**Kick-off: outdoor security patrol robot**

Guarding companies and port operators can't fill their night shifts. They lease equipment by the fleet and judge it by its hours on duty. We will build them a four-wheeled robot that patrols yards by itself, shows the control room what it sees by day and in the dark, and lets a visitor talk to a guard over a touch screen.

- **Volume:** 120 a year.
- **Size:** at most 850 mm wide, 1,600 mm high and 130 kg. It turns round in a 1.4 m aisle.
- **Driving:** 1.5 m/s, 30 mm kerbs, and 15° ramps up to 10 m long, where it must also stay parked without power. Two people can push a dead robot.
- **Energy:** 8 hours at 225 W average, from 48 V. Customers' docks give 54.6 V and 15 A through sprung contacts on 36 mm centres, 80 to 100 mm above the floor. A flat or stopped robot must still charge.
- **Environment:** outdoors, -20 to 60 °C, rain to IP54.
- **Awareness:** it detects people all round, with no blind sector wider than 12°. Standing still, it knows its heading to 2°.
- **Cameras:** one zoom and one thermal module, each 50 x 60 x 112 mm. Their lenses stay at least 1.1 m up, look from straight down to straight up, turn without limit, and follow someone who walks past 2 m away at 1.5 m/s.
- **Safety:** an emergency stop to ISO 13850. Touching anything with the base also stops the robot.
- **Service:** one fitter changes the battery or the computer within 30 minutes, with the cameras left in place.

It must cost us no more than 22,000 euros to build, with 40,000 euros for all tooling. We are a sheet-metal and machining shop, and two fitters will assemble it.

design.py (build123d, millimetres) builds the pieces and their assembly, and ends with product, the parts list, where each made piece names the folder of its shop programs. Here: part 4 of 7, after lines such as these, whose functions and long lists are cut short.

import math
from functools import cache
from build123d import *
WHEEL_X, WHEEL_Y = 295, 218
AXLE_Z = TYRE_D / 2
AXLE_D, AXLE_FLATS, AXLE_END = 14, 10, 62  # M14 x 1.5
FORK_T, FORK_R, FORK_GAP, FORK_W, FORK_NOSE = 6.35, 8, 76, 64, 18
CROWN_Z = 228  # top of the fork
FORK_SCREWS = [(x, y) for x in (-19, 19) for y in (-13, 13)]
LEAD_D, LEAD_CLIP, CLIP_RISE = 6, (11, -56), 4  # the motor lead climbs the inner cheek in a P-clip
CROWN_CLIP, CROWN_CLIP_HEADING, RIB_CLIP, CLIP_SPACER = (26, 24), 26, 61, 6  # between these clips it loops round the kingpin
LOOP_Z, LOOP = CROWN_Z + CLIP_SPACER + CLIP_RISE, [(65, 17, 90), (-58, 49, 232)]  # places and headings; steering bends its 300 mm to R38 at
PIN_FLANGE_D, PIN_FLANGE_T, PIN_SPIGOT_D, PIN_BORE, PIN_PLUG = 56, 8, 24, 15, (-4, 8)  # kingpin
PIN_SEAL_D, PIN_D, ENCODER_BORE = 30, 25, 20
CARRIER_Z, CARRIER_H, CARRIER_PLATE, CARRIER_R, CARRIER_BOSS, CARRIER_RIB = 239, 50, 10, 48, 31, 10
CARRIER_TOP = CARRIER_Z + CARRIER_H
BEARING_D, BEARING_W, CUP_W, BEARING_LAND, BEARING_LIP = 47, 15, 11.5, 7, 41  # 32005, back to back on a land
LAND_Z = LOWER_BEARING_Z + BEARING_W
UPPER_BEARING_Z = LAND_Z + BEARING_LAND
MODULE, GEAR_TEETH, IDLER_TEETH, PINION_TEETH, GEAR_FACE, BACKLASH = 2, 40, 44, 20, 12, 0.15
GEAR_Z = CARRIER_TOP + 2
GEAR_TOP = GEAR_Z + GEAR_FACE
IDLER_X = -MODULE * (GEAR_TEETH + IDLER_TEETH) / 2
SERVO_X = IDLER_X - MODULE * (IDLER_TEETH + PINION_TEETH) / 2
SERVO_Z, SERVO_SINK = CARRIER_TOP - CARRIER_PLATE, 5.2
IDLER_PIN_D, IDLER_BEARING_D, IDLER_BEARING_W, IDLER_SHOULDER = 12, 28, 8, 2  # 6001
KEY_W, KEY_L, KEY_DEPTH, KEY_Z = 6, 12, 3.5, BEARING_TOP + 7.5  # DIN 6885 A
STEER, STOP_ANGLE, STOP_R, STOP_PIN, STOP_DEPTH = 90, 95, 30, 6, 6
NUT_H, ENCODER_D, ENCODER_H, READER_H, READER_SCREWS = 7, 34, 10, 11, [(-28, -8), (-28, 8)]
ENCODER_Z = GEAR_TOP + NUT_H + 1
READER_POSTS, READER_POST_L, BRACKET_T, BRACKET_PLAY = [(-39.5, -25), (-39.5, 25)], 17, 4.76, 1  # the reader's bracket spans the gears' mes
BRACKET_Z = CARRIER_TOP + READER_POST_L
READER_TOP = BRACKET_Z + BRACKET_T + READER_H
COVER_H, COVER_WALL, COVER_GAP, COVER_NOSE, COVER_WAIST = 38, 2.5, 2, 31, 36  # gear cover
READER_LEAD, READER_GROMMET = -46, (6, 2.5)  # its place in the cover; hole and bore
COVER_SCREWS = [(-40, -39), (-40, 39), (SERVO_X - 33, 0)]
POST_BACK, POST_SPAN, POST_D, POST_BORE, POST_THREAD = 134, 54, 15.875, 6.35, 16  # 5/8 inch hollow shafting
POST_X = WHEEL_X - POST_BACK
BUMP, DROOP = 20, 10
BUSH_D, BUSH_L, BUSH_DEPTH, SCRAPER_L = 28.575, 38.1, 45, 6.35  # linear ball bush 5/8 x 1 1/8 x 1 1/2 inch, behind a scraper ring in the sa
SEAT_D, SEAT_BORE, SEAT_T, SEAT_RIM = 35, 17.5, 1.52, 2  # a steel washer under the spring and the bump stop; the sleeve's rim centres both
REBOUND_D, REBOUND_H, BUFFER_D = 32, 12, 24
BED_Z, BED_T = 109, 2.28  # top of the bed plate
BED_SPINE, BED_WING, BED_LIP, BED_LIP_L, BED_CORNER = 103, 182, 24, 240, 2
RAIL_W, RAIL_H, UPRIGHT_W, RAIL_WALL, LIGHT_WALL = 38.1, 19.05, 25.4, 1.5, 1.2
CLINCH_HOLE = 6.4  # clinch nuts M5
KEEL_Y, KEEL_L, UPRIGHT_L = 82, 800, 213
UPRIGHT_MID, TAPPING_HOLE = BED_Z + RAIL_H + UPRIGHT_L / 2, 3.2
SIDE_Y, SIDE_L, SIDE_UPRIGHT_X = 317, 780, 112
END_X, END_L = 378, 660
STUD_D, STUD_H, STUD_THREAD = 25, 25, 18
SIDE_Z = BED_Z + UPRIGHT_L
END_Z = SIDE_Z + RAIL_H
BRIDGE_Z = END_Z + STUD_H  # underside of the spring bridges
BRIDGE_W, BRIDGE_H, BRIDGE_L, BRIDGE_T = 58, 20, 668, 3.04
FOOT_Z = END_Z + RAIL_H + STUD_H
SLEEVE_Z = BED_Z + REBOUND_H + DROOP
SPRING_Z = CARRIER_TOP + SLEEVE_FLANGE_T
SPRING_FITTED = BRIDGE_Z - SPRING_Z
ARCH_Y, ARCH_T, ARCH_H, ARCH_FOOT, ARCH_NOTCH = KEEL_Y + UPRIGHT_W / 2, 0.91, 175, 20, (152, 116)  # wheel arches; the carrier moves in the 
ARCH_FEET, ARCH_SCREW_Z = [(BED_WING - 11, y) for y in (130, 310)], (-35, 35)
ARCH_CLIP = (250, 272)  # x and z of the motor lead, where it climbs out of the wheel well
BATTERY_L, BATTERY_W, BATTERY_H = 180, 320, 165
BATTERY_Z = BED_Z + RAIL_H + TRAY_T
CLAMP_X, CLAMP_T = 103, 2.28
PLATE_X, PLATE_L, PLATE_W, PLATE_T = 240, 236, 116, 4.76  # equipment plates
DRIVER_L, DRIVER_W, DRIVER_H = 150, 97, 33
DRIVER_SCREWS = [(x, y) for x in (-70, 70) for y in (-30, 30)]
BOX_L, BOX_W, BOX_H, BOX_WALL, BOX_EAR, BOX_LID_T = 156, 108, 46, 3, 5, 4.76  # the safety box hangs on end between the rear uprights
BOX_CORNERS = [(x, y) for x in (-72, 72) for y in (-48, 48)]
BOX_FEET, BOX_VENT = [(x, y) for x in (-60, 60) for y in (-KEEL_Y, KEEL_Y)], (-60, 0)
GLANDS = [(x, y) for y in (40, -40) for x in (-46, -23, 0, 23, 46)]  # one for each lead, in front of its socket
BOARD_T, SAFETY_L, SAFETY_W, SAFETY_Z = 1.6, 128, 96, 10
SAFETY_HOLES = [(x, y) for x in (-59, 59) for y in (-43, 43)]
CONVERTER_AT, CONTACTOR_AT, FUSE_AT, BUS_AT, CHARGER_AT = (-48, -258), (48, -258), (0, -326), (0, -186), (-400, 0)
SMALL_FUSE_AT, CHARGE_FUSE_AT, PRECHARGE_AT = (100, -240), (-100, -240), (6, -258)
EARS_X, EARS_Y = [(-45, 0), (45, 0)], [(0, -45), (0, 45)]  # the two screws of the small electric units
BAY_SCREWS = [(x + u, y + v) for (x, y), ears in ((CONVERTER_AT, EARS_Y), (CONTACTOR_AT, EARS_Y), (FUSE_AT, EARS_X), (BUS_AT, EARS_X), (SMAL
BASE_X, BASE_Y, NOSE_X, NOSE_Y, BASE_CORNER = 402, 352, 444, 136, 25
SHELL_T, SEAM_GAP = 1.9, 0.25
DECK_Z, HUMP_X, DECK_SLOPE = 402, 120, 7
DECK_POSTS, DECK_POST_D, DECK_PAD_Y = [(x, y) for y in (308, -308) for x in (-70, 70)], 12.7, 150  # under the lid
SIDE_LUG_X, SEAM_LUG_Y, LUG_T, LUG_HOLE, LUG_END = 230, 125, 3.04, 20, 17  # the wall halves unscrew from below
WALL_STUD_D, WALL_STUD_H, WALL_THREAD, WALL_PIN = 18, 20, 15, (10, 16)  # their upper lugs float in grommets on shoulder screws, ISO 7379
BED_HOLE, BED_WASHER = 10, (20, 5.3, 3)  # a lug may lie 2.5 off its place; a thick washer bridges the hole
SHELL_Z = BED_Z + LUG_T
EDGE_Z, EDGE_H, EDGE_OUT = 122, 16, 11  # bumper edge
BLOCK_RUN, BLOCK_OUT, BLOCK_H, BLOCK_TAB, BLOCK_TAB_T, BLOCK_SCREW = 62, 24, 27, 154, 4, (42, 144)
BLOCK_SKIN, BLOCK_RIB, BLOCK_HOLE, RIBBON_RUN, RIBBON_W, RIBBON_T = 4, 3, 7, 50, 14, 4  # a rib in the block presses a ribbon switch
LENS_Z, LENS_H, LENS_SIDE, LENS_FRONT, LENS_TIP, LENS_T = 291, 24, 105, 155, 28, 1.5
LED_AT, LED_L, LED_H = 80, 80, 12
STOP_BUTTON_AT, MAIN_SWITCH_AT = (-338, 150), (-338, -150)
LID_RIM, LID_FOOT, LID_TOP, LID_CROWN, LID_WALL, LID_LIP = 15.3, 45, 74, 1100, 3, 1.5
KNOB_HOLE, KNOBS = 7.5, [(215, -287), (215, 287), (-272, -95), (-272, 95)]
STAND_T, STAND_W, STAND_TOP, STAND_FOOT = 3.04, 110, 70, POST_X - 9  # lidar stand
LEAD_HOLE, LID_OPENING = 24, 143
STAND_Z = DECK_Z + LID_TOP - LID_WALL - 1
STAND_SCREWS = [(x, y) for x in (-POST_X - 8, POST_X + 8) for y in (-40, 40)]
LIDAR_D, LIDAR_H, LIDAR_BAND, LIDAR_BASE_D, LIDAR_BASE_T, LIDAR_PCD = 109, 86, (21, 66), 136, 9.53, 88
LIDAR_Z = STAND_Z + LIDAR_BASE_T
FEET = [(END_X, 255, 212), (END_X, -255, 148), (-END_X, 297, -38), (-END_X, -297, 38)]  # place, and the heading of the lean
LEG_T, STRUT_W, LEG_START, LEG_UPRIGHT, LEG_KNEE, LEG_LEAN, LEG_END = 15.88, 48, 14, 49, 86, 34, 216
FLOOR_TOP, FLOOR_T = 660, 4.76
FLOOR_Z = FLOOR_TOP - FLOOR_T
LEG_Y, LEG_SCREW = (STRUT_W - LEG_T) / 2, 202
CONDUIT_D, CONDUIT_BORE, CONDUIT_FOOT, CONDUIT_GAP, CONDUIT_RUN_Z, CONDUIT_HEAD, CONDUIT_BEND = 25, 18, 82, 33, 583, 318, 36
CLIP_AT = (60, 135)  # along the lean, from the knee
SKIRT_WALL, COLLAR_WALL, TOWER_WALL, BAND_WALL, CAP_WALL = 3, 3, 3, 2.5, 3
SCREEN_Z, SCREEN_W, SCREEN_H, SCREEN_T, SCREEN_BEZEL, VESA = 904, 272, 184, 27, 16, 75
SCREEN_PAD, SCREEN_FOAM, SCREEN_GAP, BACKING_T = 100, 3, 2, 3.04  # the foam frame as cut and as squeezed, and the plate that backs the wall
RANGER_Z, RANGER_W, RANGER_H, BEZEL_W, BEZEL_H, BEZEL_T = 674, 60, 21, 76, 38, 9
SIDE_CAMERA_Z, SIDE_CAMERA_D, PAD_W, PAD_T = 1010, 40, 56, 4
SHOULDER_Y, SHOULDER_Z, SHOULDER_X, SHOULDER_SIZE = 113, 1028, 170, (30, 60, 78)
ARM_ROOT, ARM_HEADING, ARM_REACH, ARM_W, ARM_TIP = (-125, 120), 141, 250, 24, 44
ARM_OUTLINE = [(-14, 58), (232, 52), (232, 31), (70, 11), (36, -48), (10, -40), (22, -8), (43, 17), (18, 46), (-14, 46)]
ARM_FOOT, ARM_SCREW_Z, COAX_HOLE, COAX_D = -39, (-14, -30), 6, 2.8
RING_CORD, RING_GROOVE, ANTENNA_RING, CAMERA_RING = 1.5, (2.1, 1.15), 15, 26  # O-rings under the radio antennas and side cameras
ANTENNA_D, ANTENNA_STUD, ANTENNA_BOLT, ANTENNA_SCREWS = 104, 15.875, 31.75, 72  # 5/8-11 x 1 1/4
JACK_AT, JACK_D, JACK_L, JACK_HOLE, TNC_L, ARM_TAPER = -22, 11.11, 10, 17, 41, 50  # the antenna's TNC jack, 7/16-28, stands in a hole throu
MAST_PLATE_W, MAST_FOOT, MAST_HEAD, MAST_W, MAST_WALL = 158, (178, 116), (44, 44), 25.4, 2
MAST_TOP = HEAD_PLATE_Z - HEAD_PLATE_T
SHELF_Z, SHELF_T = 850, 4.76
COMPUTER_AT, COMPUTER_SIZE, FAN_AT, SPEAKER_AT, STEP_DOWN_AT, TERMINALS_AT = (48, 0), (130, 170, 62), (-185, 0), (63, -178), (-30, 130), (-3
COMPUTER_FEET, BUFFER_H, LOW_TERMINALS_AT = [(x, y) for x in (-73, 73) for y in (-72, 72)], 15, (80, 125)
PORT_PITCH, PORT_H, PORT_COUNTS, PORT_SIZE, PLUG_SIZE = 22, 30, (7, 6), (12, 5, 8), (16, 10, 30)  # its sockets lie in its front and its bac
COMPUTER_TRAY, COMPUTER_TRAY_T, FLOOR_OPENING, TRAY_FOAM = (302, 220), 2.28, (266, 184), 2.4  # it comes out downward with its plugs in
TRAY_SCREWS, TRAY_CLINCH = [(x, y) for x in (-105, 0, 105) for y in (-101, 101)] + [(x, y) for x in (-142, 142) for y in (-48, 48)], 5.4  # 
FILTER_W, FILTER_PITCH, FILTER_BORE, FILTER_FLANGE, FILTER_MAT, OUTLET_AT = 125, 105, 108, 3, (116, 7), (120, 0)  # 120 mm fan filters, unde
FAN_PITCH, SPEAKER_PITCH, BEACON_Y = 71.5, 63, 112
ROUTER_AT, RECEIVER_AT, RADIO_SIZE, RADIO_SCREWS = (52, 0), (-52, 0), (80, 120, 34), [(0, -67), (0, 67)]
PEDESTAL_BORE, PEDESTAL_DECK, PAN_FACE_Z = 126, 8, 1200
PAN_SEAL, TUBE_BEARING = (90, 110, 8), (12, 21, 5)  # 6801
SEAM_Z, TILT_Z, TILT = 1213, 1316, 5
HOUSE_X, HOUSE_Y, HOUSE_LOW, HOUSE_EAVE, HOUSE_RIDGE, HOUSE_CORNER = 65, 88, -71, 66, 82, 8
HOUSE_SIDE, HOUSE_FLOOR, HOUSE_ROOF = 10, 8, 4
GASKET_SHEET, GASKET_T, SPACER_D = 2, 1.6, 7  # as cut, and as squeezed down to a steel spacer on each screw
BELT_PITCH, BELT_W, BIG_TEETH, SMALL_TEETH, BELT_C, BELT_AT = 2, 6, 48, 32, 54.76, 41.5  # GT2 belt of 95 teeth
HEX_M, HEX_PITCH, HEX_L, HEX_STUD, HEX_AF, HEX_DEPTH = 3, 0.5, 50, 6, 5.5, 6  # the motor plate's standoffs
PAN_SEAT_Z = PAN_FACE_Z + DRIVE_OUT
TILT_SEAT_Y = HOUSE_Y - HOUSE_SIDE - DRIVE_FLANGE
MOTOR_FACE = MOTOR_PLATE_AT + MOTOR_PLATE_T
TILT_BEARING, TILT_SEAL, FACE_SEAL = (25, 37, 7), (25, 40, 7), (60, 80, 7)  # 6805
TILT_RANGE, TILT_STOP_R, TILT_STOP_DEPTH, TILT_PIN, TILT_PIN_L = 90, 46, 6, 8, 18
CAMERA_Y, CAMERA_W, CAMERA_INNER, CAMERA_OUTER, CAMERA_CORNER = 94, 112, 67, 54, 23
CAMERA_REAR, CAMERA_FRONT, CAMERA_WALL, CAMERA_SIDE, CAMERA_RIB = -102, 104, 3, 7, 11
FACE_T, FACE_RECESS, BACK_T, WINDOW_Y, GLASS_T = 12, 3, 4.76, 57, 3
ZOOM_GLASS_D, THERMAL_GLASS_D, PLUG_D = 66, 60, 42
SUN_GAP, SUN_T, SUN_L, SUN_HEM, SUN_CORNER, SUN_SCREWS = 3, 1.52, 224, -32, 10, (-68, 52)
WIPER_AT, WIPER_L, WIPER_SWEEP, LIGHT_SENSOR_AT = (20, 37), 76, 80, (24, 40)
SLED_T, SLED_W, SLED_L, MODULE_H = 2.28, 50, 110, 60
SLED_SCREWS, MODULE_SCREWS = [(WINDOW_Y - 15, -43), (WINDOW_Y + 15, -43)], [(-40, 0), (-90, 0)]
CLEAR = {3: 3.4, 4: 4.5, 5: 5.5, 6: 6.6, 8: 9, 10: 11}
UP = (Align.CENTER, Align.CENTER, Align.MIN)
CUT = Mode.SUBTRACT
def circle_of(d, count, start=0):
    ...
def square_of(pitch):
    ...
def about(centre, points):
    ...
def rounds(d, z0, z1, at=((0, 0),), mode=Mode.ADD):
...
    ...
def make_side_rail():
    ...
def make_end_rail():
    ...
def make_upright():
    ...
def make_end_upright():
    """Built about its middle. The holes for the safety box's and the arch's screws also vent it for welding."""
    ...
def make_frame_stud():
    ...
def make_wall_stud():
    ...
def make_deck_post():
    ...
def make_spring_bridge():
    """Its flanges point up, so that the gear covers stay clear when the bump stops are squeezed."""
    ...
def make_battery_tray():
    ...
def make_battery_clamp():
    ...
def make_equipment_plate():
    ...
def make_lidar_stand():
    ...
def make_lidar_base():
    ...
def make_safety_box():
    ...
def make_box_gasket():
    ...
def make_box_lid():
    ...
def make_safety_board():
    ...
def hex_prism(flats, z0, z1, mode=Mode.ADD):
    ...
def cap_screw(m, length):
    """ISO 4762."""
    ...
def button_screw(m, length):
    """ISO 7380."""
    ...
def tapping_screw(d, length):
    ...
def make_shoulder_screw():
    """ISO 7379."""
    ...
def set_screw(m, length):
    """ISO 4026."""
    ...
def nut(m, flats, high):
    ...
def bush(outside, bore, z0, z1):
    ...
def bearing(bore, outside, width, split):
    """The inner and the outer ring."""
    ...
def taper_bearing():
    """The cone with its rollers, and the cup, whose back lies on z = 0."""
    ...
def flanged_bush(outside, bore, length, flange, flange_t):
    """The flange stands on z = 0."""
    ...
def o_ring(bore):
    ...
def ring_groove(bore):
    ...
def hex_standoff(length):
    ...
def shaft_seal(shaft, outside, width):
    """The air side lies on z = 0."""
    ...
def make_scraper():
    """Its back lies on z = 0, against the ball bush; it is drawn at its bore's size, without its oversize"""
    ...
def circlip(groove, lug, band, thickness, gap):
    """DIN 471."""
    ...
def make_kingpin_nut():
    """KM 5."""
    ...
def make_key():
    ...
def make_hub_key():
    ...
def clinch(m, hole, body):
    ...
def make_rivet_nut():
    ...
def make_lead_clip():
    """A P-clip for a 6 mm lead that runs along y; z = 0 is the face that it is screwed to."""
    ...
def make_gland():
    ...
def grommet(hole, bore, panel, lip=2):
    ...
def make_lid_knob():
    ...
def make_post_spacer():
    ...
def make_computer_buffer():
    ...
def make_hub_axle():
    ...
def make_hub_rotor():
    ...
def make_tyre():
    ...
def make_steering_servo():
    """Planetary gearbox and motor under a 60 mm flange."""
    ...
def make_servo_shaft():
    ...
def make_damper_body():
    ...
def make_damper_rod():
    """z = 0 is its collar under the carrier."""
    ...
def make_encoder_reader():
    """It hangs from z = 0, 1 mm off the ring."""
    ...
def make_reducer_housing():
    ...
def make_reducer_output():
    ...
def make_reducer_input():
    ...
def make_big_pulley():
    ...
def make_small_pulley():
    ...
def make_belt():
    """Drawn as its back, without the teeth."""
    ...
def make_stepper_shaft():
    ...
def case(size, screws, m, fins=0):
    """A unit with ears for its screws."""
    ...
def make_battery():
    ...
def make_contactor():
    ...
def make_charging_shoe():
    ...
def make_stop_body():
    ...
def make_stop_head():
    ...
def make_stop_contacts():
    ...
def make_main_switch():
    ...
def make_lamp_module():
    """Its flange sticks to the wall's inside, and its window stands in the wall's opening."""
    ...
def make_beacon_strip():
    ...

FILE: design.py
def make_lidar():
    low, high = LIDAR_BAND
    with BuildPart() as lidar:
        revolve(half_section([(LIDAR_D, 0, 1), (LIDAR_D, low), (LIDAR_D - 8, low), (LIDAR_D - 8, high), (LIDAR_D, high), (LIDAR_D, LIDAR_H, 2.5), (0, LIDAR_H), (0, 0)]), Axis.Z)
        rounds(4, 0, 9, circle_of(LIDAR_PCD, 3), CUT)
        for heading in range(0, 360, 60):  # the sunk screws round its foot
            with Locations(Rot(Z=heading) * Location((LIDAR_D / 2, 0, 6), (0, 90, 0))):
                rounds(6, -3, 0, mode=CUT)
                rounds(4.5, -3, -1)
    return lidar.part


def make_screen():
    with BuildPart() as screen:
        with BuildSketch():
            RectangleRounded(SCREEN_W, SCREEN_H, 7)
        extrude(amount=SCREEN_T)
        chamfer(screen.edges().group_by(Axis.Z)[-1], 1.5)
        with BuildSketch(Plane.XY.offset(SCREEN_T)):
            Rectangle(SCREEN_W - 2 * SCREEN_BEZEL + 3, SCREEN_H - 2 * SCREEN_BEZEL + 3)
        extrude(amount=-2, mode=CUT)
        rounds(4, 0, 9, square_of(VESA), CUT)  # VESA 75
    return screen.part


def make_screen_glass():
    with BuildPart() as glass:
        Box(SCREEN_W - 2 * SCREEN_BEZEL, SCREEN_H - 2 * SCREEN_BEZEL, 1, align=UP)
    return glass.part


def make_ranger():
    with BuildPart() as ranger:
        with BuildSketch():
            SlotOverall(RANGER_W, RANGER_H)
        extrude(amount=BEZEL_T + 2)
        rounds(16, BEZEL_T - 2, BEZEL_T + 2, [(-18, 0), (18, 0)], CUT)
    return ranger.part


def make_side_camera():
    with BuildPart() as camera:
        revolve(half_section([(20, -18), (20, 0), (SIDE_CAMERA_D, 0), (SIDE_CAMERA_D, 4, 1.5), (24, 5), (22, 3), (16, 3), (12, 6), (0, 7), (0, -18)]), Axis.Z)
        add(ring_groove(CAMERA_RING), mode=CUT)
    return camera.part


SHOULDER_MOUNT = on_tower(0, SHOULDER_Z)
SHOULDER_PANEL = SHOULDER_MOUNT.inverse() * Pos(SHOULDER_X, 0, 1101)


def make_shoulder_antenna():
    """A panel on a ball mount with an M12 stud."""
    with BuildPart() as antenna:
        with Locations(SHOULDER_PANEL):
            Box(*SHOULDER_SIZE)
        fillet(antenna.edges(), 6)
        rounds(12, -14, 0)
        rounds(22, 0, 12)
        add(ring_groove(ANTENNA_RING), mode=CUT)
        with Locations((0, 0, 16)):
            Sphere(12)
        ball = (SHOULDER_MOUNT * Pos(Z=16)).position
        with Locations(SHOULDER_MOUNT.inverse()):
            slab(ball.X - 14, ball.X + 8, -14, 14, ball.Z + 5, 1066)
            with Locations(Location((ball.X, 0, ball.Z), (90, 0, 0))):
                rounds(10, -17, 17)  # the screw that clamps the ball
                hex_prism(4, 14, 17, CUT)
    return antenna.part

def make_antenna_base():
    with BuildPart() as base:
        revolve(half_section([(46, 0), (ANTENNA_D - 22, 9), (ANTENNA_D, 10), (ANTENNA_D, 16), (0, 16), (0, 14), (ANTENNA_STUD, 14), (ANTENNA_STUD, 0)]), Axis.Z)
        rounds(JACK_D, -JACK_L, 5, [(JACK_AT, 0)])
        rounds(11, 0, 11, circle_of(ANTENNA_SCREWS, 4), CUT)  # the radome's sunk screws
        rounds(5.5, 9, 11, circle_of(ANTENNA_SCREWS, 4))
    return base.part


def make_radome():
    return turned([(ANTENNA_D, 16), (ANTENNA_D, 24), (ANTENNA_D - 3, 25), (ANTENNA_D - 5, 34, 3), (50, 37), (0, 38), (0, 16)])


def make_antenna_bolt():
    with BuildPart() as bolt:
        hex_prism(23.8, 0, 10)
        rounds(ANTENNA_STUD, -ANTENNA_BOLT, 0)
    return bolt.part


def make_antenna_plug():
    """A straight TNC plug with its boot; z = 0 is the antenna's foot."""
    return turned([(15, -3, 0.5), (JACK_D, -3), (JACK_D, -JACK_L), (0, -JACK_L), (0, -TNC_L), (7, -TNC_L, 1), (9, -17), (15, -17, 1)])


def make_vent_plug():
    return turned([(4.4, -4), (4.4, 0), (8, 0), (8, 2.5, 0.8), (0, 2.5), (0, -4)])


def make_fan():
    with BuildPart() as fan:
        with BuildSketch():
            RectangleRounded(80, 80, 4)
            Circle(38.2, mode=CUT)
            circles(4.3, square_of(FAN_PITCH))
        extrude(amount=25)
        rounds(35, 1, 23)
        for k in range(4):
            with Locations(Rot(Z=90 * k)):
                slab(15, 39, -2, 2, 1, 4)
        with PolarLocations(26, 7):
            with Locations(Location((0, 0, 14), (40, 0, 0))):
                Box(20, 18, 1.2)
    return fan.part


def make_filter_frame():
    """Its ledge leaves a room behind the mat, so that all of the mat takes air."""
    mat, thick = FILTER_MAT
    with BuildPart() as frame:
        with BuildSketch():
            RectangleRounded(FILTER_W, FILTER_W, 10)
            circles(CLEAR[4], square_of(FILTER_PITCH))
            Circle(FILTER_BORE / 2, mode=CUT)
        extrude(amount=FILTER_FLANGE)
        add(bush(mat + 5, mat, FILTER_FLANGE, FILTER_FLANGE + thick))
    return frame.part


def make_filter_grille():
    # its snap hooks aren't drawn
    with BuildPart() as cover:
        with BuildSketch():
            Circle(FILTER_MAT[0] / 2 + 2.5)
            for y in range(-45, 46, 10):
                with Locations((0, y)):
                    SlotOverall(2 * math.sqrt((FILTER_BORE / 2) ** 2 - y * y), 8, mode=CUT)
        extrude(amount=2)
    return cover.part


PORTS = [Plane((end * COMPUTER_SIZE[0] / 2, (k - (count - 1) / 2) * PORT_PITCH, PORT_H), (0, end, 0), (end, 0, 0)).location for end, count in zip((1, -1), PORT_COUNTS) for k in range(count)]  # z out, y up


def make_computer():
    with BuildPart() as computer:
        add(case(COMPUTER_SIZE, COMPUTER_FEET, 4, 19))
        with Locations(*PORTS):
            Box(*PORT_SIZE, align=(Align.CENTER, Align.CENTER, Align.MAX), mode=CUT)
    return computer.part


def make_computer_plug():
    with BuildPart() as plug:
        Box(*PLUG_SIZE, align=UP)
        fillet(plug.edges().filter_by(Axis.Z), 2)
        Box(*PORT_SIZE, align=(Align.CENTER, Align.CENTER, Align.MAX))
    return plug.part


def make_speaker():
    with BuildPart() as speaker:
        with BuildSketch():
            RectangleRounded(78, 78, 9)
            circles(CLEAR[3], square_of(SPEAKER_PITCH))
        extrude(amount=2)
        revolve(half_section([(72, 2), (44, 22), (50, 22), (50, 36), (0, 36), (0, 2)]), Axis.Z)
        Cone(34, 10, 16, align=UP, mode=CUT)
    return speaker.part


def camera_module(lens):
    """z = 0 is the back of the camera's face."""
    with BuildPart() as module:
        slab(-SLED_W / 2, SLED_W / 2, -MODULE_H / 2, MODULE_H / 2, -SLED_L - 8, -6)
        rounds(lens, -6, 4)
        with Locations(*[Location((x, -MODULE_H / 2, z), (90, 0, 0)) for z, x in MODULE_SCREWS]):
            rounds(3, -6, 0, mode=CUT)
    return module.part


def disc(d, z0, z1):
    with BuildPart() as body:
        rounds(d, z0, z1)
    return body.part


def make_hole_plug():
    return turned([(PLUG_D + 1, -CAMERA_WALL - 1, 0.7), (PLUG_D + 1, 0), (PLUG_D + 5, 0), (PLUG_D + 4, 1.6), (0, 1.6), (0, 0), (PLUG_D - 3, 0), (PLUG_D - 3, -CAMERA_WALL - 1)])


# ================================================================ places
FLIP = Rot(X=180)
CORNER_AT = [Location((sx * WHEEL_X, sy * WHEEL_Y, 0), (0, 0, 90 - 90 * sx)) for sx, sy in CORNERS]
AXLES = [corner * Location((0, 0, AXLE_Z), (-90, 0, 0)) for corner in CORNER_AT]
POST_AT = [Pos(*place) for place in POST_PLACES]
STRUTS = [at_foot(k) for k in range(4)]
CLIPS = [foot * LEAN.location * Plane((run, 0, -CONDUIT_GAP), (0, 0, 1), (1, 0, 0)).location for foot in STRUTS[2:] for run in CLIP_AT]
BLOCK_SCREWS = [on_wall(sx, sy, facet, *BLOCK_SCREW) for sx, sy in CORNERS for facet in (False, True)]
LAMPS = [on_wall(sx, sy, True, LED_AT, LENS_Z + LENS_H / 2) for sx, sy in CORNERS]
PANEL_UNITS = [on_deck(*STOP_BUTTON_AT), on_deck(*MAIN_SWITCH_AT)]
LUG_FLOAT = (WALL_PIN[1] - LUG_T) / 2  # a lug lies in the middle of its screw's shoulder
LUG_DROP = WALL_STUD_H + LUG_FLOAT + LUG_T
SIDE_LUGS = [Rot(Z=turn) * Pos(x, SIDE_Y, SIDE_Z - LUG_DROP) for turn in (0, 180) for x in (SIDE_LUG_X, -SIDE_LUG_X)]
SEAM_LUGS = [Rot(Z=turn) * Pos(END_X, -SEAM_LUG_Y, END_Z - LUG_DROP) for turn in (180, 0)]
BED_NUTS = [Pos(*at, BED_Z - BED_T) * FLIP for at in EQUIPMENT_SCREWS + BAY_SCREWS + ARCH_SCREWS] + [Pos(*at, BED_Z) for at in CHARGER_SCREWS]
ARCH_SIDE_SCREWS = [Location((sx * END_X, sy * (ARCH_Y + ARCH_T), UPRIGHT_MID + z), (-90 * sy, 0, 0)) for sx, sy in CORNERS for z in ARCH_SCREW_Z]
FACET_EDGES = [Rot(Z=turn) * on_wall(-1, 1, True, 0, EDGE_Z) for turn in (0, 180)]
LEAD_CLIPS = [corner * Rot(Z=90 + 90 * sx * sy) * Location((0, FORK_GAP / 2 + FORK_T, CROWN_Z + LEAD_CLIP[1]), (-90, 0, 0)) for corner, (sx, sy) in zip(CORNER_AT, CORNERS)]
CROWN_CLIPS = [corner * Location((CROWN_CLIP[0], -sx * sy * CROWN_CLIP[1], LOOP_Z - CLIP_RISE), (0, 0, sx * sy * (CROWN_CLIP_HEADING + 90))) * Pos(X=-LEAD_CLIP[0]) for corner, (sx, sy) in zip(CORNER_AT, CORNERS)]
RIB_CLIPS = [corner * Rot(Z=RIB_HEADINGS[sx != sy] + 180) * Pos(-RIB_CLIP - LEAD_CLIP[0], 0, LOOP_Z + CLIP_RISE) * FLIP for corner, (sx, sy) in zip(CORNER_AT, CORNERS)]
ARCH_CLIPS = [Plane((sx * ARCH_CLIP[0], sy * (ARCH_Y + ARCH_T), ARCH_CLIP[1]), (sx, 0, 0), (0, sy, 0)).location for sx, sy in CORNERS]
BOX = Plane((UPRIGHT_W / 2 - END_X, 0, UPRIGHT_MID), (0, 0, 1), (1, 0, 0)).location
BOX_TOP = BOX_H + GASKET_T + BOX_LID_T
MASTS = [Location((sx * MAST_FOOT[0], sy * MAST_FOOT[1], FLOOR_TOP), (0, 0, math.degrees(math.atan2(sy * (MAST_HEAD[1] - MAST_FOOT[1]), sx * (MAST_HEAD[0] - MAST_FOOT[0]))))) * Rot(Y=MAST_LEAN) for sx, sy in CORNERS]
SCREEN = on_tower(0, SCREEN_Z)
SIDE_CAMERAS = [on_tower(heading, SIDE_CAMERA_Z) for heading in (90, 270)]
SHOULDERS = [Pos(Y=y) * SHOULDER_MOUNT for y in (SHOULDER_Y, -SHOULDER_Y)]
ANTENNAS = [at_arm(side) * Pos(ARM_REACH, 0, ARM_OUTLINE[1][1]) for side in (1, -1)]
ARM_SCREWS = [arm_screw(side, ARM_SCREW_Z[0]) * Pos(Z=0.4) for side in (1, -1)]
COAX_HOLES = [arm_screw(side, ARM_SCREW_Z[1]) for side in (1, -1)]
HOUSING = Pos(Z=TILT_Z)
COVERS = [HOUSING * Rot(Z=turn) * Plane.YZ.offset(HOUSE_X).location for turn in (0, 180)]
DRIVES = [Location((0, 0, PAN_SEAT_Z), (0, 180, 0)), Location((0, TILT_SEAT_Y, TILT_Z), (-90, 0, 0))]  # z toward the output, the motor on +x
MOTORS = [drive * Pos(BELT_C, 0, -MOTOR_FACE) for drive in DRIVES]
HOLDER = Location((0, HOUSE_SIDE - HOUSE_Y, TILT_Z), (90, 0, 0))
TILTED = HOUSING * Rot(Y=-TILT)
HUBS = [TILTED * Plane((0, side * CAMERA_Y, 0), (0, 0, 1), (0, side, 0)).location for side in (1, -1)]
CAMERAS = [TILTED * Pos(Y=CAMERA_Y), TILTED * Pos(Y=-CAMERA_Y) * FLIP]  # thermal on the left, zoom on the right
CAMERA_SIDES = [camera * CAMERA_FLANK.location for camera in CAMERAS]
FACES = [camera * Plane.YZ.offset(CAMERA_FRONT + GASKET_T).location for camera in CAMERAS]
BACKS = [camera * Plane.YZ.offset(CAMERA_REAR - GASKET_T - BACK_T).location for camera in CAMERAS]
LENSES = [face * Location((WINDOW_Y, 0, 0), (0, 0, turn)) for face, turn in zip(FACES, (0, 180))]
CAMERA_GASKETS = [at for face, back in zip(FACES, BACKS) for at in (face * Pos(Z=-GASKET_T), back * Pos(Z=BACK_T))]
WIPER = FACES[1] * Location((*WIPER_AT, 0), (0, 0, 180))
GLASS_Z = FACE_T - FACE_RECESS - GLASS_T
PAN_RING_Z = PAN_FACE_Z - PEDESTAL_DECK
SHELF_TOP = SHELF_Z + SHELF_T
TRAY_TOP = FLOOR_Z - GASKET_T
TRAY_Z, COMPUTER_Z = TRAY_TOP - COMPUTER_TRAY_T, TRAY_TOP + BUFFER_H
TRAY_NUTS = [Pos(*at, TRAY_Z) * FLIP for at in about(COMPUTER_AT, COMPUTER_FEET)] + [Pos(*at, TRAY_TOP) for at in about(COMPUTER_AT, OUTLET_SCREWS)]
SOCKETS = [Pos(*COMPUTER_AT, COMPUTER_Z) * port for port in PORTS]
FILTERS = [Pos(*FAN_AT, FLOOR_Z) * FLIP, Pos(*OUTLET_AT, TRAY_Z) * FLIP]
DRIVER_Z = BED_Z + PLATE_T
CLAMP_Z = BATTERY_Z + BATTERY_H + CLAMP_T

if __name__ == "__main__":
    keel, side_rail, end_rail, upright, stud, bridge = make_keel_rail(), make_side_rail(), make_end_rail(), make_upright(), make_frame_stud(), make_spring_bridge()
    carrier, kingpin, cheek, sleeve, post, spring = make_carrier(), make_kingpin(), make_fork_cheek(), make_guide_sleeve(), make_guide_post(), make_suspension_spring()
    steering_gear, idler, pinion, idler_pin, gear_cover = make_steering_gear(), make_idler_gear(), make_pinion(), make_idler_pin(), make_gear_cover()
    equipment_plate, wall, block, ribbon, bed_lug = make_equipment_plate(), make_base_wall(), make_corner_block(), make_ribbon_switch(), make_bed_lug()
    end_upright, left_arch, right_arch, facet_edge, end_strap, side_strap = make_end_upright(), make_left_arch(), make_right_arch(), make_facet_edge(), make_end_strap(), make_side_strap()
    left_lens, right_lens, side_edge, end_edge, boss = make_left_lens(), make_right_lens(), make_side_edge(), make_end_edge(), make_foot_boss()
    leg, foot, web, trim, foot_cap, conduit, clip = make_strut_leg(), make_strut_foot(), make_strut_web(), make_strut_trim(), make_foot_cap(), make_conduit(), make_conduit_clip()
    mast_tube, pad, cover, cover_gasket, motor_plate = make_mast_tube(), make_camera_pad(), make_housing_cover(), make_housing_gasket(), make_motor_plate()
    camera_housing, camera_gasket, camera_back, sled, sun_shield = make_camera_housing(), make_camera_gasket(), make_camera_back(), make_camera_sled(), make_sun_shield()
    axle, rotor, tyre, servo, servo_shaft = make_hub_axle(), make_hub_rotor(), make_tyre(), make_steering_servo(), make_servo_shaft()
    damper_body, damper_rod, reader, key, kingpin_nut = make_damper_body(), make_damper_rod(), make_encoder_reader(), make_key(), make_kingpin_nut()
    reducer, output, input_shaft, big_pulley, small_pulley = make_reducer_housing(), make_reducer_output(), make_reducer_input(), make_big_pulley(), make_small_pulley()
    belt, stepper_shaft, pulley_screw, hub_screw, plug = make_belt(), make_stepper_shaft(), set_screw(4, 6), set_screw(5, 6), make_hole_plug()
    clinch_nut, gland, knob, lamp, beacon, post_spacer = clinch(5, CLINCH_HOLE, 8.7), make_gland(), make_lid_knob(), make_lamp_module(), make_beacon_strip(), make_post_spacer()
    side_camera, shoulder, antenna, antenna_bolt, buffer = make_side_camera(), make_shoulder_antenna(), make_antenna_base(), make_antenna_bolt(), make_computer_buffer()
    kingpin_inner, kingpin_outer = taper_bearing()
    tube_inner, tube_outer = bearing(*TUBE_BEARING, 14.9)
    idler_inner, idler_outer = bearing(IDLER_PIN_D, IDLER_BEARING_D, IDLER_BEARING_W, 17.1)
    tilt_inner, tilt_outer = bearing(*TILT_BEARING, 28.8)
    seal, shaft_clip, pin_plug = shaft_seal(PIN_SEAL_D, BEARING_D, 7), circlip(11.5, 3.3, 1.5, 1, 3), disc(PIN_BORE, *PIN_PLUG)
    reader_grommet, reader_post, reader_bracket = grommet(*READER_GROMMET, COVER_WALL, 1.5), hex_standoff(READER_POST_L), make_reader_bracket()
    guide_bush, scraper, spring_seat = ring(BUSH_D, POST_D + 0.03, BUSH_L, 0.5), make_scraper(), make_spring_seat()
    block_collar, clip_spacer, hub_key, antenna_plug = flanged_bush(BLOCK_HOLE, 5.2, BLOCK_TAB_T + 1, 11, 1), bush(8, 4.3, 0, CLIP_SPACER), make_hub_key(), make_antenna_plug()
    wall_stud, wall_screw, wall_seal, lug_grommet, bed_washer = make_wall_stud(), make_shoulder_screw(), make_wall_seal(), grommet(LUG_HOLE, WALL_PIN[0], LUG_T), bush(*BED_WASHER[:2], 0, BED_WASHER[2])
    filter_frame, filter_mat, filter_grille, tray_nut, computer_plug = make_filter_frame(), disc(FILTER_MAT[0], 0, FILTER_MAT[1]), make_filter_grille(), clinch(4, TRAY_CLINCH, 7.9), make_computer_plug()
    rebound_stop, bump_stop = ring(REBOUND_D, 15.5, REBOUND_H, 0.5), ring(BUFFER_D, 15.5, SPRING_FITTED - BUMP, 1)
    clamp_ring, antenna_ring, camera_ring = make_clamp_ring(), o_ring(ANTENNA_RING), o_ring(CAMERA_RING)
    coax_plug, small_fuse, terminals = flanged_bush(COAX_HOLE, COAX_D, 4.5, 9, 1.5), case((20, 70, 26), EARS_Y, 5), case((74, 40, 30), EARS_X, 4)
    encoder_ring, stop_pin, plate_spacer, sun_spacer = ring(ENCODER_D, ENCODER_BORE + 0.05, ENCODER_H), disc(STOP_PIN, 0, 16), hex_standoff(HEX_L), bush(8, 4.2, 0, SUN_GAP)
    axle_nut, idler_nut, clip_nut, panel_nut, camera_nut, stud_nut = nut(AXLE_D, 21, 12.8), nut(10, 16, 11.4), nut(4, 7, 5), nut(22, 27, 4), nut(20, 24, 3), nut(12, 18, 6)
    clamp_nut, vent, radome = nut(6, 10, 7), make_vent_plug(), make_radome()
    deck_post, deck_pad, side_lug, seam_lug, rivet_nut, lead_clip = make_deck_post(), make_deck_pad(), make_side_lug(), make_seam_lug(), make_rivet_nut(), make_lead_clip()
    spacer, screen_spacer, tilt_pin = bush(SPACER_D, 4.3, 0, GASKET_T), bush(SPACER_D, 4.3, -TOWER_WALL, SCREEN_GAP), disc(TILT_PIN, 0, TILT_PIN_L)
    washer, standoff, radio = bush(18, 6.4, 0, 1.6), bush(8.7, 6, 0, 14), case(RADIO_SIZE, RADIO_SCREWS, 4)
    driver, bus_block = case((DRIVER_L - 24, DRIVER_W, DRIVER_H), DRIVER_SCREWS, 4, 6), case((74, 28, 30), EARS_X, 5)

    assembly = Compound(children=[
        Pos(Z=BED_Z) * make_bed_plate(),  # Bed plate-1
        *[at * clinch_nut for at in BED_NUTS],  # Bed clinch nut
        *[Pos(-KEEL_L / 2, y, BED_Z + RAIL_H / 2) * Plane.YZ.location * keel for y in (KEEL_Y, -KEEL_Y)],  # Keel rail
        *[Pos(sx * END_X, sy * KEEL_Y, UPRIGHT_MID) * Rot(X=90 - 90 * sy) * Rot(Y=90 + 90 * sx) * end_upright for sx, sy in CORNERS],  # End upright
        *[Pos(sx * SIDE_UPRIGHT_X, sy * SIDE_Y, BED_Z) * upright for sx, sy in CORNERS],  # Upright
        *[Pos(-SIDE_L / 2, y, SIDE_Z + RAIL_H / 2) * Plane.YZ.location * side_rail for y in (SIDE_Y, -SIDE_Y)],  # Side rail
        *[Pos(x, END_L / 2, END_Z + RAIL_H / 2) * Plane.XZ.location * end_rail for x in (END_X, -END_X)],  # End rail
        *[Pos(*place) * stud for place in [(x, y, FOOT_Z - STUD_H) for x, y, _ in FEET] + [(sx * POST_X, sy * SIDE_Y, END_Z) for sx, sy in CORNERS]],  # Frame stud
        *[at * Pos(Z=LUG_DROP) * FLIP * wall_stud for at in SIDE_LUGS + SEAM_LUGS],  # Wall stud
        *[Pos(*at, END_Z) * deck_post for at in DECK_POSTS],  # Deck post
        *[Rot(Z=turn) * Pos(END_X, y, END_Z + RAIL_H) * deck_pad for turn in (0, 180) for y in (DECK_PAD_Y, -DECK_PAD_Y)],  # Deck pad
        Pos(Z=BATTERY_Z) * make_battery_tray(),  # Battery tray-1
        *[Rot(Z=turn) * Pos(BED_WING, ARCH_Y, BED_Z) * left_arch for turn in (0, 180)],  # Left arch
        *[Rot(Z=turn) * Pos(BED_WING, -ARCH_Y, BED_Z) * right_arch for turn in (0, 180)],  # Right arch
        *[Pos(*at, BED_Z + ARCH_T) * button_screw(5, 8) for at in ARCH_SCREWS],  # Arch foot screw
        *[at * tapping_screw(4.2, 9.5) for at in ARCH_SIDE_SCREWS],  # Arch side screw
        *[Rot(Z=turn) * Pos(POST_X, 0, BRIDGE_Z) * bridge for turn in (0, 180)],  # Spring bridge
        *[Pos(*at, BRIDGE_Z) * FLIP * clinch_nut for at in STAND_SCREWS],  # Bridge clinch nut
        *[Pos(sx * POST_X, sy * SIDE_Y, BRIDGE_Z + BRIDGE_T) * button_screw(10, 16) for sx, sy in CORNERS],  # Bridge screw, thread lock

        *[corner * Pos(Z=CARRIER_Z) * carrier for corner in CORNER_AT],  # Carrier
        *[at * Pos(Z=CARRIER_TOP) * sleeve for at in POST_AT],  # Guide sleeve
        *[at * Pos(Z=CARRIER_TOP + SLEEVE_TOP - BUSH_DEPTH) * guide_bush for at in POST_AT],  # Upper guide bush
        *[at * Pos(Z=SLEEVE_Z + BUSH_DEPTH) * FLIP * guide_bush for at in POST_AT],  # Lower guide bush
        *[at * Pos(Z=CARRIER_TOP + SLEEVE_TOP - BUSH_DEPTH + BUSH_L) * scraper for at in POST_AT],  # Upper scraper
        *[at * Pos(Z=SLEEVE_Z + BUSH_DEPTH - BUSH_L) * FLIP * scraper for at in POST_AT],  # Lower scraper
        *[at * Pos(Z=SPRING_Z - SEAT_T) * spring_seat for at in POST_AT],  # Spring seat
        *[at * Pos(Z=BED_Z) * post for at in POST_AT],  # Guide post
        *[at * Pos(Z=BED_Z) * rebound_stop for at in POST_AT],  # Rebound stop
        *[at * Pos(Z=SPRING_Z + BUMP) * bump_stop for at in POST_AT],  # Bump stop
        *[at * Pos(Z=SPRING_Z) * spring for at in POST_AT],  # Suspension spring
        *[at * Pos(Z=BED_Z - BED_T) * FLIP * button_screw(8, 16) for at in POST_AT],  # Lower post screw, thread lock
        *[at * Pos(Z=BRIDGE_Z + BRIDGE_T) * button_screw(8, 16) for at in POST_AT],  # Upper post screw, thread lock
        *[Pos(*place, BED_Z) * damper_body for place in DAMPER_PLACES],  # Damper body
        *[Pos(*place, SERVO_Z) * damper_rod for place in DAMPER_PLACES],  # Damper rod
        *[Pos(*place, BED_Z - BED_T) * FLIP * button_screw(6, 12) for place in DAMPER_PLACES],  # Damper screw, thread lock
        *[corner * seat * kingpin_outer for corner in CORNER_AT for seat in (Pos(Z=LAND_Z) * FLIP, Pos(Z=UPPER_BEARING_Z))],  # Kingpin bearing outer ring
        *[corner * seat * kingpin_inner for corner in CORNER_AT for seat in (Pos(Z=LAND_Z) * FLIP, Pos(Z=UPPER_BEARING_Z))],  # Kingpin bearing inner ring
        *[corner * Pos(Z=CARRIER_Z) * seal for corner in CORNER_AT],  # Kingpin seal
        *[corner * Pos(Z=CROWN_Z) * kingpin for corner in CORNER_AT],  # Kingpin
        *[corner * Pos(Z=CROWN_Z) * pin_plug for corner in CORNER_AT],  # Kingpin plug
        *[corner * Pos(PIN_D / 2 - KEY_DEPTH, 0, KEY_Z) * Rot(Y=90) * key for corner in CORNER_AT],  # Kingpin key
        *[corner * Pos(Z=GEAR_Z) * steering_gear for corner in CORNER_AT],  # Steering gear
        *[corner * Pos(STOP_R, 0, CARRIER_TOP - STOP_DEPTH + 1) * stop_pin for corner in CORNER_AT],  # Steering stop pin
        *[corner * Pos(Z=GEAR_TOP) * kingpin_nut for corner in CORNER_AT],  # Kingpin nut, thread lock
        *[corner * Pos(Z=ENCODER_Z) * encoder_ring for corner in CORNER_AT],  # Steering encoder ring
        *[corner * Pos(*at, CARRIER_TOP) * reader_post for corner in CORNER_AT for at in READER_POSTS],  # Reader standoff, thread lock
        *[corner * Pos(Z=BRACKET_Z) * reader_bracket for corner in CORNER_AT],  # Reader bracket
        *[corner * Pos(*at, BRACKET_Z + BRACKET_T) * cap_screw(3, 10) for corner in CORNER_AT for at in READER_POSTS],  # Bracket screw, thread lock
        *[corner * Pos(Z=READER_TOP) * reader for corner in CORNER_AT],  # Steering encoder reader
        *[corner * Pos(*at, READER_TOP) * button_screw(3, 16) for corner in CORNER_AT for at in READER_SCREWS],  # Reader screw
        *[corner * Pos(IDLER_X, 0, CARRIER_TOP) * idler_pin for corner in CORNER_AT],  # Idler pin
        *[corner * Pos(IDLER_X, 0, SERVO_Z) * FLIP * idler_nut for corner in CORNER_AT],  # Idler nut

        *[corner * Pos(IDLER_X, 0, CARRIER_TOP + IDLER_SEAT) * idler_inner for corner in CORNER_AT],  # Idler bearing inner ring
        *[corner * Pos(IDLER_X, 0, CARRIER_TOP + IDLER_SEAT) * idler_outer for corner in CORNER_AT],  # Idler bearing outer ring
        *[corner * Pos(IDLER_X, 0, CARRIER_TOP + IDLER_GROOVE) * shaft_clip for corner in CORNER_AT],  # Idler circlip
        *[corner * Pos(IDLER_X, 0, GEAR_Z) * Rot(Z=180 / IDLER_TEETH) * idler for corner in CORNER_AT],  # Idler gear
        *[corner * Pos(SERVO_X, 0, SERVO_Z) * servo for corner in CORNER_AT],  # Steering servo
        *[corner * Pos(SERVO_X, 0, SERVO_Z) * servo_shaft for corner in CORNER_AT],  # Steering servo shaft
        *[corner * Pos(*at, CARRIER_TOP - SERVO_SINK) * cap_screw(5, 14) for corner in CORNER_AT for at in SERVO_SCREWS],  # Servo screw, thread lock
        *[corner * Pos(SERVO_X, 0, GEAR_Z) * pinion for corner in CORNER_AT],  # Pinion
        *[corner * Pos(SERVO_X, 0, GEAR_TOP) * washer for corner in CORNER_AT],  # Pinion washer
        *[corner * Pos(SERVO_X, 0, GEAR_TOP + 1.6) * cap_screw(6, 12) for corner in CORNER_AT],  # Pinion screw, thread lock
        *[corner * Pos(Z=CARRIER_TOP) * gear_cover for corner in CORNER_AT],  # Gear cover
        *[corner * Pos(READER_LEAD, 0, CARRIER_TOP + COVER_H) * reader_grommet for corner in CORNER_AT],  # Reader lead grommet
        *[corner * Pos(*at, CARRIER_TOP + COVER_H) * button_screw(4, 45) for corner in CORNER_AT for at in COVER_SCREWS],  # Gear cover screw
        *[corner * Pos(Z=CROWN_Z) * Rot(Z=turn) * cheek for corner in CORNER_AT for turn in (0, 180)],  # Fork cheek
        *[corner * Pos(*at, CROWN_Z - FORK_T) * FLIP * cap_screw(6, 14) for corner in CORNER_AT for at in FORK_SCREWS],  # Fork screw, thread lock
        *[at * Rot(Y=90 - 90 * sx * sy) * axle for at, (sx, sy) in zip(AXLES, CORNERS)],  # Hub motor axle
        *[at * rotor for at in AXLES],  # Hub motor rotor
        *[at * tyre for at in AXLES],  # Tyre
        *[at * Rot(X=turn) * Pos(Z=FORK_GAP / 2 + FORK_T) * axle_nut for at in AXLES for turn in (0, 180)],  # Axle nut, thread lock
        *[at * lead_clip for at in LEAD_CLIPS],  # Lead clip
        *[at * Pos(LEAD_CLIP[0], 0, 1) * button_screw(4, 6) for at in LEAD_CLIPS],  # Lead clip screw
        *[at * lead_clip for at in CROWN_CLIPS],  # Crown clip
        *[at * Pos(LEAD_CLIP[0], 0, -CLIP_SPACER) * clip_spacer for at in CROWN_CLIPS],  # Crown clip spacer
        *[at * Pos(LEAD_CLIP[0], 0, 1) * button_screw(4, 12) for at in CROWN_CLIPS],  # Crown clip screw, thread lock
        *[at * lead_clip for at in RIB_CLIPS],  # Rib clip
        *[at * Pos(LEAD_CLIP[0], 0, -CLIP_SPACER) * clip_spacer for at in RIB_CLIPS],  # Rib clip spacer
        *[at * Pos(LEAD_CLIP[0], 0, 1) * cap_screw(4, 14) for at in RIB_CLIPS],  # Rib clip screw, thread lock
        *[at * lead_clip for at in ARCH_CLIPS],  # Arch clip
        *[at * Pos(LEAD_CLIP[0], 0, 1) * button_screw(4, 10) for at in ARCH_CLIPS],  # Arch clip screw
        *[at * Pos(LEAD_CLIP[0], 0, -ARCH_T) * FLIP * clip_nut for at in ARCH_CLIPS],  # Arch clip nut

        Pos(Z=BATTERY_Z) * make_battery(),  # Battery-1
        Pos(Z=BATTERY_Z + BATTERY_H) * make_battery_clamp(),  # Battery clamp-1
        *[Pos(x, 0, CLAMP_Z + 9) * disc(6, -210, 0) for x in (CLAMP_X, -CLAMP_X)],  # Clamp rod
        *[Pos(x, 0, CLAMP_Z) * clamp_nut for x in (CLAMP_X, -CLAMP_X)],  # Clamp nut
        *[Pos(x, 0, BED_Z) * side * clamp_nut for side in (Pos(), Pos(Z=-BED_T) * FLIP) for x in (CLAMP_X, -CLAMP_X)],  # Rod nut
        *[Pos(x, 0, BED_Z) * equipment_plate for x in (PLATE_X, -PLATE_X)],  # Equipment plate
        *[Pos(*at, DRIVER_Z) * button_screw(5, 10) for at in EQUIPMENT_SCREWS],  # Equipment screw, thread lock
        *[Pos(x, 0, DRIVER_Z) * driver for x in (PLATE_X, -PLATE_X)],  # Wheel driver
        *[Pos(*at, DRIVER_Z + 3) * button_screw(4, 8) for x in (PLATE_X, -PLATE_X) for at in about((x, 0), DRIVER_SCREWS)],  # Driver screw, thread lock
        Pos(*CONVERTER_AT, BED_Z) * case((74, 74, 32), EARS_Y, 5, 5),  # Converter-1
        Pos(*CONTACTOR_AT, BED_Z) * make_contactor(),  # Contactor-1
        Pos(*PRECHARGE_AT, BED_Z) * case((28, 70, 30), EARS_Y, 5),  # Precharge relay-1
        Pos(*FUSE_AT, BED_Z) * case((74, 24, 26), EARS_X, 5),  # Main fuse-1
        Pos(*SMALL_FUSE_AT, BED_Z) * small_fuse,  # Key switch fuse-1
        Pos(*CHARGE_FUSE_AT, BED_Z) * small_fuse,  # Charge fuse-1
        Pos(*BUS_AT, BED_Z) * bus_block,  # Bus block-1
        *[Pos(*at, BED_Z + 3) * button_screw(5, 8) for at in BAY_SCREWS],  # Bay screw
        Pos(*CHARGER_AT, BED_Z - BED_T) * FLIP * make_charging_shoe(),  # Charging contacts-1
        *[Pos(*at, BED_Z - BED_T - 3) * FLIP * button_screw(5, 8) for at in CHARGER_SCREWS],  # Charging contact screw
        BOX * make_safety_box(),  # Safety box-1
        *[BOX * Pos(*at, BOX_EAR) * tapping_screw(4.2, 13) for at in BOX_FEET],  # Box ear screw
        BOX * Pos(Z=SAFETY_Z) * make_safety_board(),  # Safety board-1
        *[BOX * Pos(*at, SAFETY_Z + BOARD_T) * tapping_screw(2.9, 9.5) for at in SAFETY_HOLES],  # Board screw
        BOX * Pos(Z=BOX_H) * make_box_gasket(),  # Box gasket-1
        *[BOX * Pos(*at, BOX_H) * spacer for at in BOX_CORNERS],  # Box spacer
        BOX * Pos(Z=BOX_H + GASKET_T) * make_box_lid(),  # Box lid-1
        *[BOX * Pos(*at, BOX_TOP) * tapping_screw(3.5, 16) for at in BOX_CORNERS],  # Box screw
        *[BOX * Pos(*at, BOX_TOP) * gland for at in GLANDS],  # Cable gland
        BOX * Pos(*BOX_VENT, BOX_TOP) * vent,  # Box vent plug-1
        Pos(Z=STAND_Z) * make_lidar_stand(),  # Lidar stand-1
        *[Pos(*at, BRIDGE_Z + BRIDGE_T + STAND_T) * button_screw(5, 10) for at in STAND_SCREWS],  # Stand screw, thread lock
        Pos(Z=STAND_Z) * grommet(LEAD_HOLE, 16, STAND_T),  # Lidar grommet-1
        Pos(Z=STAND_Z) * make_lidar_base(),  # Lidar base-1
        Pos(Z=STAND_Z) * bush(LIDAR_BASE_D + 10, LIDAR_BASE_D, 0, 9),  # Lid seal-1
        Pos(Z=LIDAR_Z) * make_lidar(),  # Lidar-1
        Pos(Z=LIDAR_Z) * bush(LIDAR_D - 1, LIDAR_D - 8, *LIDAR_BAND),  # Lidar window-1
        *[Pos(*at, STAND_Z) * FLIP * cap_screw(4, 16) for at in circle_of(LIDAR_PCD, 3)],  # Lidar screw
        *[Pos(*at, STAND_Z - STAND_T) * FLIP * clinch_nut for at in BASE_SCREWS],  # Stand clinch nut
        *[Pos(*at, LIDAR_Z) * cap_screw(5, 16) for at in BASE_SCREWS],  # Lidar base screw

        *[Pos(Z=SHELL_Z) * Rot(Z=turn) * wall for turn in (0, 180)],  # Base wall
        *[at * side_lug for at in SIDE_LUGS],  # Side lug
        *[at * seam_lug for at in SEAM_LUGS],  # Seam lug
        *[at * bed_lug for at in BED_LUGS],  # Bed lug
        *[at * Pos(Z=LUG_T) * clinch_nut for at in BED_LUGS],  # Lug clinch nut
        *[at * Pos(Z=LUG_T) * lug_grommet for at in SIDE_LUGS + SEAM_LUGS],  # Lug grommet
        *[at * Pos(Z=-LUG_FLOAT) * FLIP * wall_screw for at in SIDE_LUGS + SEAM_LUGS],  # Wall screw, thread lock
        Pos(Z=DECK_Z) * make_front_deck(),  # Front deck-1
        Pos(Z=DECK_Z) * make_rear_deck(),  # Rear deck-1
        Pos(Z=DECK_Z) * make_deck_coaming(),  # Deck coaming-1
        *[Pos(Z=DECK_Z) * Rot(Z=turn) * wall_seal for turn in (0, 180)],  # Wall seal
        *[on_deck(*at) * button_screw(6, 12) for at in DECK_POSTS],  # Deck screw
        *[at * Pos(Z=-BED_T) * FLIP * bed_washer for at in BED_LUGS],  # Shell washer
        *[at * Pos(Z=-BED_T - BED_WASHER[2]) * FLIP * button_screw(5, 12) for at in BED_LUGS],  # Shell screw, thread lock
        *[at * Pos(Z=-SHELL_T) * FLIP * clinch_nut for at in BLOCK_SCREWS],  # Clinch nut
        *[at_block(*corner) * ribbon for corner in CORNERS],  # Ribbon switch
        *[at_block(*corner) * block for corner in CORNERS],  # Corner block
        *[at * Pos(Z=BLOCK_TAB_T) * block_collar for at in BLOCK_SCREWS],  # Block collar
        *[at * Pos(Z=BLOCK_TAB_T + 1) * button_screw(5, 10) for at in BLOCK_SCREWS],  # Block screw
        *[Rot(Z=turn) * Pos(0, BASE_Y, EDGE_Z) * side_edge for turn in (0, 180)],  # Side safety edge
        *[Rot(Z=turn) * Pos(NOSE_X, 0, EDGE_Z) * end_edge for turn in (0, 180)],  # End safety edge
        *[at * facet_edge for at in FACET_EDGES],  # Facet safety edge
        *[Rot(Z=turn) * Pos(BASE_X, BASE_Y, LENS_Z) * left_lens for turn in (0, 180)],  # Left lens
        *[Rot(Z=turn) * Pos(BASE_X, -BASE_Y, LENS_Z) * right_lens for turn in (0, 180)],  # Right lens
        *[at * lamp for at in LAMPS],  # Corner lamp
        PANEL_UNITS[0] * make_stop_body(),  # Emergency stop body-1
        PANEL_UNITS[0] * make_stop_head(),  # Emergency stop head-1
        PANEL_UNITS[0] * make_stop_contacts(),  # Emergency stop contacts-1
        PANEL_UNITS[1] * make_main_switch(),  # Main switch-1
        *[at * Pos(Z=-SHELL_T) * FLIP * panel_nut for at in PANEL_UNITS],  # Panel nut
        *[on_deck(*at, -SHELL_T) * standoff for at in KNOBS],  # Lid standoff
        Pos(Z=DECK_Z) * make_left_deck_lid(),  # Left deck lid-1
        Pos(Z=DECK_Z) * make_right_deck_lid(),  # Right deck lid-1
        Pos(Z=DECK_Z) * make_front_gutter(),  # Front gutter-1
        Pos(Z=DECK_Z) * make_rear_gutter(),  # Rear gutter-1
        *[on_deck(*at, LID_RIM) * knob for at in KNOBS],  # Lid knob

        *[Pos(x, y, FOOT_Z) * Rot(Z=180 * (x < 0)) * boss for x, y, _ in FEET],  # Foot boss
        *[at * Pos(Y=y) * leg for at in STRUTS for y in (-LEG_Y, LEG_Y)],  # Strut leg
        *[at * foot for at in STRUTS],  # Strut foot
        *[at * LEAN.location * Pos(Z=LEG_T / 2) * web for at in STRUTS],  # Strut web
        *[at * LEAN.location * trim for at in STRUTS],  # Strut trim
        *[at * Pos(Z=LEG_T) * button_screw(10, 30) for at in STRUTS],  # Foot screw, thread lock
        *[at * Pos(Z=LEG_T) * foot_cap for at in STRUTS],  # Foot cap
        *[at * conduit for at in STRUTS[2:]],  # Conduit
        *[at * clip for at in CLIPS],  # Conduit clip
        *[Pos(*at, FLOOR_TOP) * cap_screw(8, 20) for at in STRUT_SCREWS],  # Strut screw, thread lock

        Pos(Z=FLOOR_Z) * make_floor_plate(),  # Floor plate-1
        Pos(Z=FLOOR_Z) * make_rim_seal(),  # Floor rim seal-1
        *[at * mast_tube for at in MASTS],  # Mast tube
        Pos(Z=SHELF_Z) * make_shelf(),  # Shelf-1
        Pos(Z=MAST_TOP) * make_mast_plate(),  # Mast plate-1
        Pos(*COMPUTER_AT, TRAY_Z) * make_computer_tray(),  # Computer tray-1
        *[at * tray_nut for at in TRAY_NUTS],  # Tray clinch nut
        Pos(*COMPUTER_AT, TRAY_TOP) * make_tray_gasket(),  # Tray gasket-1
        *[Pos(*at, TRAY_TOP) * spacer for at in about(COMPUTER_AT, TRAY_SCREWS)],  # Tray spacer
        *[Pos(*at, TRAY_Z) * FLIP * button_screw(4, 10) for at in about(COMPUTER_AT, TRAY_SCREWS)],  # Tray screw, thread lock
        *[Pos(*at, TRAY_TOP) * buffer for at in about(COMPUTER_AT, COMPUTER_FEET)],  # Computer buffer
        Pos(*COMPUTER_AT, COMPUTER_Z) * make_computer(),  # Computer-1
        *[at * computer_plug for at in SOCKETS],  # Computer plug
        *[Pos(*at, COMPUTER_Z + 3) * button_screw(4, 8) for at in about(COMPUTER_AT, COMPUTER_FEET)],  # Computer screw
        Pos(*FAN_AT, FLOOR_TOP) * make_fan(),  # Fan-1
        *[Pos(*at, FLOOR_TOP + 25) * cap_screw(4, 30) for at in about(FAN_AT, square_of(FAN_PITCH))],  # Fan screw
        *[at * filter_frame for at in FILTERS],  # Filter frame
        *[at * Pos(Z=FILTER_FLANGE) * filter_mat for at in FILTERS],  # Filter mat
        *[at * Pos(Z=FILTER_FLANGE + FILTER_MAT[1]) * filter_grille for at in FILTERS],  # Filter grille
        *[at * Pos(*hole, FILTER_FLANGE) * button_screw(4, 8) for at in FILTERS for hole in square_of(FILTER_PITCH)],  # Filter screw
        Pos(*SPEAKER_AT, FLOOR_TOP) * make_speaker(),  # Loudspeaker-1
        *[Pos(*at, FLOOR_TOP + 2) * button_screw(3, 6) for at in about(SPEAKER_AT, square_of(SPEAKER_PITCH))],  # Speaker screw
        Pos(*STEP_DOWN_AT, FLOOR_TOP) * case((74, 50, 24), EARS_X, 4, 4),  # Step-down converter-1
        Pos(*TERMINALS_AT, FLOOR_TOP) * terminals,  # Fused terminals-1
        Pos(*LOW_TERMINALS_AT, FLOOR_TOP) * terminals,  # Low-voltage terminals-1
        *[Pos(*at, FLOOR_TOP + 3) * button_screw(4, 8) for at in FLOOR_UNIT_SCREWS],  # Floor unit screw
